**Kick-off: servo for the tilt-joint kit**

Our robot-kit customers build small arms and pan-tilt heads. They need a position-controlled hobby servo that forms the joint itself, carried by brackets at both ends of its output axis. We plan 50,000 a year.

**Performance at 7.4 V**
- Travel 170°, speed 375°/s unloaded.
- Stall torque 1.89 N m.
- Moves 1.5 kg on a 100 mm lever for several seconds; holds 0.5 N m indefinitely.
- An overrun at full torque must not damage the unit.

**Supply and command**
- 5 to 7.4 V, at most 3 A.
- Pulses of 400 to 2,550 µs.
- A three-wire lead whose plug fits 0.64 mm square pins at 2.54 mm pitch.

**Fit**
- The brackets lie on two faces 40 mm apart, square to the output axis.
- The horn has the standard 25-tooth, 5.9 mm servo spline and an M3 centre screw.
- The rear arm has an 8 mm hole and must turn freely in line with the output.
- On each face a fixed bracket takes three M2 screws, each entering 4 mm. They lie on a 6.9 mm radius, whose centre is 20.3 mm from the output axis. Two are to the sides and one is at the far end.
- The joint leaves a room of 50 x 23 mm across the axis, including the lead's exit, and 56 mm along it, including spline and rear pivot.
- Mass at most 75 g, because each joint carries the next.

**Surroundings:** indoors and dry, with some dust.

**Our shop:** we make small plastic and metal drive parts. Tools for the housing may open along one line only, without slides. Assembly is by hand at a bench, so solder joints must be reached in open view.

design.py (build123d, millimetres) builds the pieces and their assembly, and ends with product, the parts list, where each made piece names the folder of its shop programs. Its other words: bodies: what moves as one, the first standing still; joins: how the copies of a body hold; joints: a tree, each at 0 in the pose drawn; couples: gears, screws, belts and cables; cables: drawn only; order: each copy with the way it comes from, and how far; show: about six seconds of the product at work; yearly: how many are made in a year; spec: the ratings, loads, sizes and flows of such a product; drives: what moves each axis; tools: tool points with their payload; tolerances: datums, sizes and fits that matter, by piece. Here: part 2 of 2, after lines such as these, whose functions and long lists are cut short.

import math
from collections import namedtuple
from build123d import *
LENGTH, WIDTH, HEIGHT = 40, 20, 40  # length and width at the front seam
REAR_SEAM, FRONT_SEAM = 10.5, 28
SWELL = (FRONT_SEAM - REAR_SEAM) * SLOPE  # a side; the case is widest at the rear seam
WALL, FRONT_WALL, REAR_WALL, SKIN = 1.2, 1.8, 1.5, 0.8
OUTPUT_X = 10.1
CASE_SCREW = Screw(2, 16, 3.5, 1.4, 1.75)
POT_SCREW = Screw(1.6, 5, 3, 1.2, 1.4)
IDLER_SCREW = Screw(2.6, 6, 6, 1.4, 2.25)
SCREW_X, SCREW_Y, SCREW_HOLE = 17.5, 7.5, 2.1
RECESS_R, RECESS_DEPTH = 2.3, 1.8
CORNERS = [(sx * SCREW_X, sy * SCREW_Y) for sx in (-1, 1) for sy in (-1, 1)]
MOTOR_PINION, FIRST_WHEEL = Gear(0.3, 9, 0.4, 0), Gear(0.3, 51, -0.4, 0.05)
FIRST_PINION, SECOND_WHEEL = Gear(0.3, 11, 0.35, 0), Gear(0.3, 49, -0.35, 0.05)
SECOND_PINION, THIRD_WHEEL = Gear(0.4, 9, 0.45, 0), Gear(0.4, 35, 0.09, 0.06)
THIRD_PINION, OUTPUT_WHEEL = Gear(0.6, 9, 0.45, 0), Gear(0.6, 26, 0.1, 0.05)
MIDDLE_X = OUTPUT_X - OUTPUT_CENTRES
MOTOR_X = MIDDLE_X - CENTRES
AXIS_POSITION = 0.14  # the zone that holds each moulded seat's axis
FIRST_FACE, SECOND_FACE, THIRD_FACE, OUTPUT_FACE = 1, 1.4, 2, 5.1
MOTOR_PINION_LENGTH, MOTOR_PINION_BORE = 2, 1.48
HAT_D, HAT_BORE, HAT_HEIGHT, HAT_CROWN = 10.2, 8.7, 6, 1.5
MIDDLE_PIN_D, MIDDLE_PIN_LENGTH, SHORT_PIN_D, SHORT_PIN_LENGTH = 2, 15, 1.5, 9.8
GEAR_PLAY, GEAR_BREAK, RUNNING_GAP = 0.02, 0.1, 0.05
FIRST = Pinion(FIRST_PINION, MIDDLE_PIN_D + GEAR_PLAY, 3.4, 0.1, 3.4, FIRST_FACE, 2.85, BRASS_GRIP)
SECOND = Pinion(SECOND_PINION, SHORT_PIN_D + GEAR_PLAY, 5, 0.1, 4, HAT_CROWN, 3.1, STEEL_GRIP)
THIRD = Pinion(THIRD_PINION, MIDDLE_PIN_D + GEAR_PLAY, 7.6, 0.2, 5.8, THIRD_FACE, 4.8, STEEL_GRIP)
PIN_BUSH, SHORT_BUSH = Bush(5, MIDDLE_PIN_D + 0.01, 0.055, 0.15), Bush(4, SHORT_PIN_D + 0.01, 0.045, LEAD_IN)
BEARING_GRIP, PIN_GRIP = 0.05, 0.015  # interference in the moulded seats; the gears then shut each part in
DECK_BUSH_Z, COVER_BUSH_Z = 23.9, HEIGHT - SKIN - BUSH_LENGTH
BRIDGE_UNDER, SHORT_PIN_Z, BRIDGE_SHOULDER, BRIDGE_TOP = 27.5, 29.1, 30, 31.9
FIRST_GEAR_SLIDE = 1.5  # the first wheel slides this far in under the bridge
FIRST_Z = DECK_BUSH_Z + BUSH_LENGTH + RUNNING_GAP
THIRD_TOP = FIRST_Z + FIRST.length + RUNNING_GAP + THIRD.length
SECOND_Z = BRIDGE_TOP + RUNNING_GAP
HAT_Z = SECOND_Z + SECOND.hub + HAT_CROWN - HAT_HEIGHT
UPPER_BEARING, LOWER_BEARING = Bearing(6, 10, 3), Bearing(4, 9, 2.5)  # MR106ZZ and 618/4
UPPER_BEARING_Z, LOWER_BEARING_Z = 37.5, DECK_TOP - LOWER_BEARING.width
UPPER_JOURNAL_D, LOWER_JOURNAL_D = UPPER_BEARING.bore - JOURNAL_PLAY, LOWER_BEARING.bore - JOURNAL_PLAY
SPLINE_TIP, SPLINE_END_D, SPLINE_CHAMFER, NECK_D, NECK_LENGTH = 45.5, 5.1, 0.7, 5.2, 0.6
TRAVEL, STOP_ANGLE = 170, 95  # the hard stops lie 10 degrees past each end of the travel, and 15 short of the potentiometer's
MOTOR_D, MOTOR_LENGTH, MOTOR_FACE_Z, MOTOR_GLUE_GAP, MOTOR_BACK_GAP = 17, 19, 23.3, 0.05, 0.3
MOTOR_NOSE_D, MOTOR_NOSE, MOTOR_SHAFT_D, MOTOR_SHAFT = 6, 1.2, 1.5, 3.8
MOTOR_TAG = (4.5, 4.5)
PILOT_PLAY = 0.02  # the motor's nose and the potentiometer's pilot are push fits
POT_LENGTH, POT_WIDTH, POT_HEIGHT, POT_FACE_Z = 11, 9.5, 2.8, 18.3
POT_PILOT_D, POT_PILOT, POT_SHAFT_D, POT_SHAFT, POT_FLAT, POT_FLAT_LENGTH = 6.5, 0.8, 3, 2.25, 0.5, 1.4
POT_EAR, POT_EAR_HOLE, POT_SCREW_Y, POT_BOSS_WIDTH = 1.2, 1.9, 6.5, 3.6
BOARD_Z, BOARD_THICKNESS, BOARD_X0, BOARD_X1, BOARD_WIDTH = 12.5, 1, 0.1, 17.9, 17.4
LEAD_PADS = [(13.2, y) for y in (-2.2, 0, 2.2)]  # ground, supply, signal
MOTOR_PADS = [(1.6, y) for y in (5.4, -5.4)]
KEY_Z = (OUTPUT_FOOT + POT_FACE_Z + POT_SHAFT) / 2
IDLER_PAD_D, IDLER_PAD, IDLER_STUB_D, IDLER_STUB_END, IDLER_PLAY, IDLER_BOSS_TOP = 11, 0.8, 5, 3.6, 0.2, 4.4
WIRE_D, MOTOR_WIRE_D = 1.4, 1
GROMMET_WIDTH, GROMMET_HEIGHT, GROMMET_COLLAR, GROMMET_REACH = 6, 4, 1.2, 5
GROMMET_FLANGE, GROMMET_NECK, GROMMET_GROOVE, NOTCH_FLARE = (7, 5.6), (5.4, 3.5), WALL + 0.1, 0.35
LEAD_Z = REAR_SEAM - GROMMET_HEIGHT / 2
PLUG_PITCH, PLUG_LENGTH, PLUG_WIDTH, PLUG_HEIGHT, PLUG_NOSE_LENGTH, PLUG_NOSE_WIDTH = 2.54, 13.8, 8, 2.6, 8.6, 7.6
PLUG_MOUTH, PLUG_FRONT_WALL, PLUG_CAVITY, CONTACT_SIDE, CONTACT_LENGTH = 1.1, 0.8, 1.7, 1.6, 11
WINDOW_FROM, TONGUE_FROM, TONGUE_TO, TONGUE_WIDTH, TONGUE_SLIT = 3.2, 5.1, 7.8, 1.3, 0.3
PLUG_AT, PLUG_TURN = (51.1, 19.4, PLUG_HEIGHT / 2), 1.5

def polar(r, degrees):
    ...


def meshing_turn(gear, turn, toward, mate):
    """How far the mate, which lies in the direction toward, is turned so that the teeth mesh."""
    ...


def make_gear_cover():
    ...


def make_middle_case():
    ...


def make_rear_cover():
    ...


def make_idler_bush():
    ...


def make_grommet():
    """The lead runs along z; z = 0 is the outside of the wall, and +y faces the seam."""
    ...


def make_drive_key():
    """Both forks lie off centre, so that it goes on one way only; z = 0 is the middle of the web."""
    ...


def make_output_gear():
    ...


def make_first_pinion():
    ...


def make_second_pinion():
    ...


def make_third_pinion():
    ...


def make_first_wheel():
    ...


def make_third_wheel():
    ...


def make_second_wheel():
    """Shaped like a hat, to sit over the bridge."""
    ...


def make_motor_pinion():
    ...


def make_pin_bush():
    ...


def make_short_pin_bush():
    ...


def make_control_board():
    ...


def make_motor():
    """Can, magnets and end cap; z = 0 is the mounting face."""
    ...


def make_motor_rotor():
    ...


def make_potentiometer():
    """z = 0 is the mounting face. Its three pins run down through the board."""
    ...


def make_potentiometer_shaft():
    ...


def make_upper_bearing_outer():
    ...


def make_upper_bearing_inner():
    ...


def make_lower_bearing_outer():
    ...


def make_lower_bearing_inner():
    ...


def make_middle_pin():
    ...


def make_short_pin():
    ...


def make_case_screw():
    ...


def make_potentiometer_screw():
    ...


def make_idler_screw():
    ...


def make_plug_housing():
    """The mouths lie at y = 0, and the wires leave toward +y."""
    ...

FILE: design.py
def make_plug_contact():
    """A square socket, a low channel that the latch drops into, and the crimp."""
    along_y, socket, metal = (Align.CENTER, Align.MIN, Align.CENTER), TONGUE_FROM - PLUG_FRONT_WALL - 0.1, 0.2
    with BuildPart() as contact:
        Box(CONTACT_SIDE, CONTACT_LENGTH, CONTACT_SIDE, align=along_y)
        chamfer(contact.edges().filter_by(Axis.Y), metal)
        Box(CONTACT_SIDE - 2 * metal, socket - metal, CONTACT_SIDE - 2 * metal, align=along_y, mode=Mode.SUBTRACT)
        with Locations((0, socket, CONTACT_SIDE / 2)):
            Box(2 * CONTACT_SIDE, TONGUE_TO - TONGUE_FROM + 1, CONTACT_SIDE, align=along_y, mode=Mode.SUBTRACT)
        with Locations((0, WINDOW_FROM - PLUG_FRONT_WALL + 0.6, CONTACT_SIDE / 2)):
            Box(CONTACT_SIDE / 2, 1, 2 * metal, align=along_y)
    return contact.part


SERVO = Location((0, HEIGHT, WIDTH / 2 + SWELL), (90, 0, 0))
PLUG = Location(PLUG_AT, (0, 0, PLUG_TURN))
THIRD_TURN = meshing_turn(OUTPUT_WHEEL, 0, 180, THIRD_PINION)
SECOND_TURN = meshing_turn(THIRD_WHEEL, THIRD_TURN, 180, SECOND_PINION)
FIRST_TURN = meshing_turn(SECOND_WHEEL, SECOND_TURN, 0, FIRST_PINION)
MOTOR_TURN = meshing_turn(FIRST_WHEEL, FIRST_TURN, 180, MOTOR_PINION)


def at(x, y, z, turn=0, flip=False):
    return SERVO * Location((x, y, z), (0, 0, turn)) * Rot(180 if flip else 0, 0, 0)


def point(x, y, z, frame=SERVO):
    return [round(v, 3) for v in (frame * Pos(x, y, z)).position]


def way(x, y, z, frame=SERVO):
    return [round(v, 3) for v in (frame * Pos(x, y, z)).position - frame.position]


if __name__ == "__main__":
    case_screw, pot_screw, bush, contact = make_case_screw(), make_potentiometer_screw(), make_pin_bush(), make_plug_contact()
    assembly = Compound(children=[
        SERVO * make_middle_case(),  # Middle case-1
        SERVO * make_gear_cover(),  # Gear cover-1
        SERVO * make_rear_cover(),  # Rear cover-1
        *[at(x, y, HEIGHT - RECESS_DEPTH) * case_screw for x, y in CORNERS],  # Case screw
        *[at(x, y, RECESS_DEPTH, flip=True) * case_screw for x, y in CORNERS],  # Case screw
        at(OUTPUT_X, 0, 0) * make_output_gear(),  # Output gear-1
        at(OUTPUT_X, 0, KEY_Z) * make_drive_key(),  # Drive key-1
        at(OUTPUT_X, 0, UPPER_BEARING_Z) * make_upper_bearing_outer(),  # Upper bearing outer-1
        at(OUTPUT_X, 0, UPPER_BEARING_Z) * make_upper_bearing_inner(),  # Upper bearing inner-1
        at(OUTPUT_X, 0, LOWER_BEARING_Z) * make_lower_bearing_outer(),  # Lower bearing outer-1
        at(OUTPUT_X, 0, LOWER_BEARING_Z) * make_lower_bearing_inner(),  # Lower bearing inner-1
        at(MIDDLE_X, 0, THIRD_TOP, THIRD_TURN, flip=True) * make_third_pinion(),  # Third pinion-1
        at(MIDDLE_X, 0, THIRD_TOP - THIRD.hub, THIRD_TURN, flip=True) * make_third_wheel(),  # Third wheel-1
        at(MOTOR_X, 0, SECOND_Z, SECOND_TURN) * make_second_pinion(),  # Second pinion-1
        at(MOTOR_X, 0, HAT_Z, SECOND_TURN) * make_second_wheel(),  # Second wheel-1
        at(MIDDLE_X, 0, FIRST_Z, FIRST_TURN) * make_first_pinion(),  # First pinion-1
        at(MIDDLE_X, 0, FIRST_Z + FIRST.hub, FIRST_TURN) * make_first_wheel(),  # First wheel-1
        at(MIDDLE_X, 0, DECK_BUSH_Z) * make_middle_pin(),  # Middle pin-1
        at(MOTOR_X, 0, SHORT_PIN_Z) * make_short_pin(),  # Short pin-1
        at(MIDDLE_X, 0, DECK_BUSH_Z) * bush,  # Pin bush-1
        at(MIDDLE_X, 0, COVER_BUSH_Z) * bush,  # Pin bush-2
        at(MOTOR_X, 0, COVER_BUSH_Z) * make_short_pin_bush(),  # Short pin bush-1
        at(MOTOR_X, 0, MOTOR_FACE_Z) * make_motor(),  # Motor-1
        at(MOTOR_X, 0, MOTOR_FACE_Z) * make_motor_rotor(),  # Motor rotor-1
        at(MOTOR_X, 0, MOTOR_FACE_Z + MOTOR_SHAFT - MOTOR_PINION_LENGTH, MOTOR_TURN) * make_motor_pinion(),  # Motor pinion-1
        at(OUTPUT_X, 0, POT_FACE_Z) * make_potentiometer(),  # Potentiometer-1
        at(OUTPUT_X, 0, POT_FACE_Z) * make_potentiometer_shaft(),  # Potentiometer shaft-1
        *[at(OUTPUT_X, y, POT_FACE_Z - POT_EAR, flip=True) * pot_screw for y in (POT_SCREW_Y, -POT_SCREW_Y)],  # Potentiometer screw
        at(0, 0, BOARD_Z) * make_control_board(),  # Control board-1
        at(LENGTH / 2 + SWELL, 0, LEAD_Z) * Plane.YZ.location * make_grommet(),  # Grommet-1
        at(OUTPUT_X, 0, -IDLER_PAD - RUNNING_GAP, flip=True) * make_idler_bush(),  # Idler bush-1
        at(OUTPUT_X, 0, -IDLER_STUB_END, flip=True) * make_idler_screw(),  # Idler screw-1
        PLUG * make_plug_housing(),  # Plug housing-1
        *[PLUG * Pos(k * PLUG_PITCH, PLUG_FRONT_WALL, 0) * contact for k in (-1, 0, 1)],  # Plug contact
    ])


# Wiring

def lead_core(k):
    """Core k (-1 ground, 0 supply, 1 signal) from its pad, through the grommet and round one loop, into the plug."""
    x, y = LEAD_PADS[k + 1]
    inner_end, outer_end = LENGTH / 2 + SWELL - GROMMET_GROOVE - GROMMET_COLLAR, LENGTH / 2 + SWELL + GROMMET_REACH
    route = [["case", point(x, y, BOARD_Z), way(0, 0, -1)]]
    route += [["case", point(end, k * WIRE_D, LEAD_Z), way(1, 0, 0)] for end in (inner_end, outer_end)]
    for place, heading, lean in LEAD_LOOP:
        across = Vector(*polar(math.sin(math.radians(lean)), heading + 90), math.cos(math.radians(lean)))
        route.append(["case", [round(v, 2) for v in Vector(place) + across * k * WIRE_D], [round(v, 3) for v in (*polar(1, heading), -0.2 * math.sin(math.radians(2 * lean)))]])
    return route + [["case", point(k * PLUG_PITCH, y, 0, PLUG), way(0, -1, 0, PLUG)] for y in (PLUG_LENGTH, PLUG_FRONT_WALL + CONTACT_LENGTH)]


def motor_wire(x, y):
    """From the motor's tag to its pad, in a bow that leaves 8 mm to spare for soldering."""
    tag_y, run = math.copysign(MOTOR_TAG[1], y), MOTOR_FACE_Z - MOTOR_LENGTH - 0.8
    return [["case", point(MOTOR_X + MOTOR_TAG[0] + 0.15, tag_y, run), way(1, 0, 0)], ["case", point(x, tag_y, run - 0.7), way(1, 0, 0)],
            ["case", point(x + 3.3, y, run + 2.6), way(0, 0, 1)], ["case", point(x, y, BOARD_Z), way(0, 0, 1)]]


LEAD_LOOP = [((31, 34.2, 11), 42, 0), ((36, 41, 11), 62, 5), ((39, 53, 8.5), 85, 35), ((47, 67, 4.5), 10, 60),
             ((55, 60, 2), -100, 85), ((49.6, 46, 1.4), -97, 90)]

FRONT, REAR = way(0, 0, 1), way(0, 0, -1)
MOTOR_NAME = "brushed DC motor 17 x 19, shaft 3.8 mm long, 7.4 V, 18000 rpm, stall 9.1 mN m at 2.6 A, suppressed by 10 nF from each brush to the can"
POT_NAME = "rotary potentiometer 5 kohm linear, 220 degrees, 3 mm D shaft, two mounting ears, board pins"
PLUG_NAME = "servo plug, JR type, 3-way 2.54 mm socket housing with crimp contacts, 3 A"


def made(folder, material, finish, **more):
    return {"folder": folder, "material": material, "finish": finish, **more}


def bought(name, material, finish, grams, **more):
    return {"bought": name, "material": material, "finish": finish, "grams": grams, **more}


def bought_screw(screw, head, grams):
    thread = {"male": True, "d": screw.d, "pitch": -0.3 * screw.d, "from": [0, 0, 0], "to": [0, 0, -screw.length]}
    return bought(f"thread-forming screw for plastics {screw.d} x {screw.length}, {head} head, cross recess", "steel", "blackened steel", grams, threads=[thread])


def hinge(name, body, x, z, **more):
    return {"name": name, "type": "hinge", "on": "case", "moves": body, "at": point(x, 0, z), "axis": FRONT, **more}


def mesh(follows, drive, pinion, wheel, between):
    return {"follows": follows, "drive": drive, "ratio": -wheel.teeth / pinion.teeth, "between": between}


def put(copies, source, travel):
    return {"put": copies, "from": source, "travel": travel}


def seat_band(x, z, d, **more):
    return {"at": [x, 0, z], "d": d, "size": [-0.046, 0.046], **more}


def journal_band(z, d):
    return {"at": [0, 0, z], "d": d, "size": [-0.006, 0.006]}


product = {
    "name": "Robot servo, standard size, joint case",
    "yearly": 50000,
    "pieces": {
        "Gear cover": made("gear_cover", "PA6-GF30", "#29272b plastic"),
        "Middle case": made("middle_case", "PA6-GF30", "#29272b plastic"),
        "Rear cover": made("rear_cover", "PA6-GF30", "#29272b plastic"),
        "Idler bush": made("idler_bush", "acetal (POM)", "#29272b plastic"),
        "Drive key": made("drive_key", "acetal (POM)", "white plastic"),
        "Grommet": made("grommet", "TPE", "black rubber"),
        "Output gear": made("output_gear", "case-hardening steel 16MnCr5", "steel"),
        "Third wheel": made("third_wheel", "case-hardening steel 16MnCr5", "steel"),
        "Second wheel": made("second_wheel", "case-hardening steel 16MnCr5", "steel"),
        "First wheel": made("first_wheel", "brass C360", "brass"),
        "Third pinion": made("third_pinion", "case-hardening steel 16MnCr5", "steel"),
        "Second pinion": made("second_pinion", "case-hardening steel 16MnCr5", "steel"),
        "First pinion": made("first_pinion", "case-hardening steel 16MnCr5", "steel"),
        "Motor pinion": made("motor_pinion", "brass C360", "brass"),
        "Pin bush": made("pin_bush", "brass C360", "brass"),
        "Short pin bush": made("short_pin_bush", "brass C360", "brass"),
        "Control board": made("control_board", "FR4", "green plastic"),
        "Motor": bought(MOTOR_NAME, "steel", "zinc steel", 13),
        "Motor rotor": bought(MOTOR_NAME, "steel", "steel", 6),
        "Potentiometer": bought(POT_NAME, "PBT-GF30", "#1f4d3a plastic", 0.8),
        "Potentiometer shaft": bought(POT_NAME, "brass", "brass", 0.4),
        "Upper bearing outer": bought("ball bearing MR106ZZ, 6 x 10 x 3", "bearing steel 100Cr6", "steel", 0.4),
        "Upper bearing inner": bought("ball bearing MR106ZZ, 6 x 10 x 3", "bearing steel 100Cr6", "steel", 0.3),
        "Lower bearing outer": bought("ball bearing 618/4, open, 4 x 9 x 2.5", "bearing steel 100Cr6", "steel", 0.35),
        "Lower bearing inner": bought("ball bearing 618/4, open, 4 x 9 x 2.5", "bearing steel 100Cr6", "steel", 0.3),
        "Middle pin": bought("needle roller 2 x 15, hardened and ground", "bearing steel 100Cr6", "steel", 0.37),
        "Short pin": bought("needle roller DIN 5402, 1.5 x 9.8, hardened and ground", "bearing steel 100Cr6", "steel", 0.14),
        "Case screw": bought_screw(CASE_SCREW, "pan", 0.4),
        "Potentiometer screw": bought_screw(POT_SCREW, "pan", 0.12),
        "Idler screw": bought_screw(IDLER_SCREW, "washer", 0.4),
        "Plug housing": bought(PLUG_NAME, "PA6", "#333136 plastic", 0.2),
        "Plug contact": bought(PLUG_NAME, "phosphor bronze", "gold", 0.07),
    },
    "bodies": {
        "case": ["Middle case-1"],
        "output": ["Output gear-1", "Drive key-1", "Upper bearing inner-1", "Lower bearing inner-1", "Potentiometer shaft-1"],
        "third gear": ["Third pinion-1", "Third wheel-1"],
        "second gear": ["Second pinion-1", "Second wheel-1"],
        "first gear": ["First pinion-1", "First wheel-1"],
        "rotor": ["Motor rotor-1", "Motor pinion-1"],
        "idler": ["Idler bush-1"],
    },
    "joins": [
        ["Motor-1", "Middle case-1", "glue"],
        ["Motor pinion-1", "Motor rotor-1", "press"],
        ["First pinion-1", "First wheel-1", "press"],
        ["Second pinion-1", "Second wheel-1", "press"],
        ["Third pinion-1", "Third wheel-1", "press"],
        ["Upper bearing outer-1", "Gear cover-1", "press"],
        ["Lower bearing outer-1", "Middle case-1", "press"],
        ["Short pin-1", "Middle case-1", "press"],
        ["Pin bush-1", "Middle case-1", "press"],
        ["Pin bush-2", "Gear cover-1", "press"],
        ["Short pin bush-1", "Gear cover-1", "press"],
    ],
    "joints": [
        # The range is the controller's; the stop lug meets the cover's ribs 10 degrees further on
        hinge("output", "output", OUTPUT_X, UPPER_BEARING_Z, range=[-TRAVEL / 2, TRAVEL / 2]),
        hinge("third gear", "third gear", MIDDLE_X, THIRD_TOP - THIRD.length / 2),
        hinge("second gear", "second gear", MOTOR_X, SECOND_Z + SECOND.length / 2),
        hinge("first gear", "first gear", MIDDLE_X, FIRST_Z + FIRST.length / 2),
        hinge("rotor", "rotor", MOTOR_X, MOTOR_FACE_Z),
        # The idler turns only when the kit's long bracket is fitted
        hinge("idler", "idler", OUTPUT_X, -IDLER_STUB_END / 2),
    ],
    "couples": [
        mesh("third gear", "output", THIRD_PINION, OUTPUT_WHEEL, ["Third pinion-1", "Output gear-1"]),
        mesh("second gear", "third gear", SECOND_PINION, THIRD_WHEEL, ["Second pinion-1", "Third wheel-1"]),
        mesh("first gear", "second gear", FIRST_PINION, SECOND_WHEEL, ["First pinion-1", "Second wheel-1"]),
        mesh("rotor", "first gear", MOTOR_PINION, FIRST_WHEEL, ["Motor pinion-1", "First wheel-1"]),
    ],
    # 9.1 mN m x 284 x 73% = 1.89 N m at stall; 18000 rpm / 284 = 380 degrees a second.
    "drives": [{"joint": "output", "by": ["Motor-1", "Motor rotor-1"], "rated": 1.48, "peak": 1.89, "speed": 375, "brake": False}],
    "tools": [{"on": "Output gear-1", "at": point(OUTPUT_X, 0, SPLINE_TIP), "payload_kg": 1.5}],
    # Rails: 5 to 7.4 V, 3 A, from the robot's supply over the red and brown cores; 4 V, 10 mA, from regulator U2.
    # Motor: H-bridge Q3 to Q6 and shunt R11, over two 26 AWG wires. Potentiometer: 4 V and an analogue input of U1, over its own three pins.
    # Command: 400 to 2550 microsecond pulses on the orange core. There is no brake or stop input: a stop cuts the supply.
    # U1 limits the motor to 2.6 A, and after a lasting overload keeps 2.4 V on it.
    # Wires and pins are soldered to their pads, and the lead is glued into the grommet, which takes its pull; neither is listed as a join
    "cables": [
        *[{"d": WIRE_D, "finish": colour, "through": lead_core(k)} for k, colour in ((-1, "#7a2f2c plastic"), (0, "#e0302a plastic"), (1, "#ee8f2c plastic"))],
        *[{"d": MOTOR_WIRE_D, "finish": colour, "through": motor_wire(*pad)} for pad, colour in zip(MOTOR_PADS, ("red plastic", "black plastic"))],
    ],
    # The gear side is greased and closed first. The output is then held at mid travel, and key and potentiometer go on in open view.
    # The board goes in with its lead upright. The potentiometer's pins and the motor's wires are soldered from the open rear,
    # and only then is the lead bent over them and its grommet pushed between the ribs.
    "order": [
        {"put": ["Middle case-1"]},
        put(["Pin bush-1"], FRONT, 10),
        put(["Lower bearing outer-1", "Lower bearing inner-1"], FRONT, 10),
        {"group": "motor", "steps": [{"put": ["Motor-1", "Motor rotor-1"]}, put(["Motor pinion-1"], FRONT, 6)]},
        put(["@motor"], REAR, 25),
        {"group": "first", "steps": [{"put": ["First wheel-1"]}, put(["First pinion-1"], FRONT, 5)]},
        {"put": ["@first"], "path": [way(FIRST_GEAR_SLIDE, 0, 0), way(0, 0, 10)]},
        put(["Middle pin-1", "Short pin-1"], FRONT, 12),
        {"group": "second", "steps": [{"put": ["Second wheel-1"]}, put(["Second pinion-1"], FRONT, 5)]},
        put(["@second"], FRONT, 14),
        put(["Output gear-1"], FRONT, 20),
        {"group": "third", "steps": [{"put": ["Third wheel-1"]}, put(["Third pinion-1"], REAR, 5)]},
        put(["@third"], FRONT, 18),
        {"group": "cover", "steps": [{"put": ["Gear cover-1"]}, put(["Pin bush-2", "Short pin bush-1"], REAR, 14),
                                     put(["Upper bearing outer-1", "Upper bearing inner-1"], REAR, 15)]},
        put(["@cover"], FRONT, 20),
        put([f"Case screw-{k}" for k in (1, 2, 3, 4)], FRONT, 20),
        put(["Drive key-1"], REAR, 22),
        put(["Potentiometer-1", "Potentiometer shaft-1"], REAR, 20),
        put(["Potentiometer screw-1", "Potentiometer screw-2"], REAR, 22),
        put(["Control board-1"], REAR, 15),
        put(["Grommet-1"], REAR, 15),
        put(["Rear cover-1"], REAR, 15),
        put([f"Case screw-{k}" for k in (5, 6, 7, 8)], REAR, 20),
        put(["Idler bush-1"], REAR, 6),
        put(["Idler screw-1"], REAR, 10),
        put(["Plug housing-1", "Plug contact-1", "Plug contact-2", "Plug contact-3"], [0, 0, 1], 10),
    ],
    "show": [
        {"move": {"output": TRAVEL / 2}, "seconds": 1.2},
        {"move": {"output": -TRAVEL / 2}, "seconds": 2.2},
        {"move": {"output": 45}, "seconds": 1.6},
        {"move": {"output": 0}, "seconds": 1},
    ],
    "tolerances": {
        # The moulded seats are sized and placed at the mould's trial. Every mesh has a gear on the middle pin, so its seat is the datum
        "Middle case": {"datums": [[SCREW_X, WIDTH / 2 - WALL / 2, FRONT_SEAM], [MIDDLE_X + (PIN_BUSH.d - PIN_BUSH.grip) / 2, 0, DECK_BUSH_Z + 1]],
                        "features": [seat_band(MIDDLE_X, DECK_BUSH_Z + 1, PIN_BUSH.d - PIN_BUSH.grip),
                                     seat_band(OUTPUT_X, LOWER_BEARING_Z + 1, LOWER_BEARING.outside - BEARING_GRIP, position=AXIS_POSITION),
                                     seat_band(MOTOR_X, SHORT_PIN_Z + 1, SHORT_PIN_D - PIN_GRIP, size=[-0.031, 0.031], position=AXIS_POSITION),
                                     seat_band(MOTOR_X, MOTOR_FACE_Z + 1, MOTOR_NOSE_D + PILOT_PLAY, position=AXIS_POSITION),
                                     seat_band(OUTPUT_X, POT_FACE_Z + 1, POT_PILOT_D + PILOT_PLAY, position=AXIS_POSITION)]},
        "Gear cover": {"datums": [[SCREW_X, WIDTH / 2 - WALL / 2, FRONT_SEAM], [MIDDLE_X + (PIN_BUSH.d - PIN_BUSH.grip) / 2, 0, COVER_BUSH_Z + 1]],
                       "features": [seat_band(MIDDLE_X, COVER_BUSH_Z + 1, PIN_BUSH.d - PIN_BUSH.grip),
                                    seat_band(OUTPUT_X, UPPER_BEARING_Z + 1, UPPER_BEARING.outside - BEARING_GRIP, position=AXIS_POSITION),
                                    seat_band(MOTOR_X, COVER_BUSH_Z + 1, SHORT_BUSH.d - SHORT_BUSH.grip, position=AXIS_POSITION)]},
        # The journals are drawn in the middle of g7
        "Output gear": {"features": [journal_band(UPPER_BEARING_Z + 1, UPPER_JOURNAL_D), journal_band(LOWER_BEARING_Z + 1, LOWER_JOURNAL_D)]},
        # Each wheel is hobbed on an arbor in its socket, so that its teeth run true to its pinion
        **{name: {"features": [{"at": [0, 0, top - pinion.stub_length / 2], "d": pinion.stub_d - pinion.grip.tips, "position": 0.04}]}
           for name, pinion, top in (("First wheel", FIRST, FIRST_FACE), ("Second wheel", SECOND, HAT_HEIGHT), ("Third wheel", THIRD, THIRD_FACE))},
    },
    "spec": {"grams": 64, "volts": 7.4, "mates": [["Output gear-1", "M3"]], "loads": [{"joint": "output", "newton_metres": 1.89}]},
}
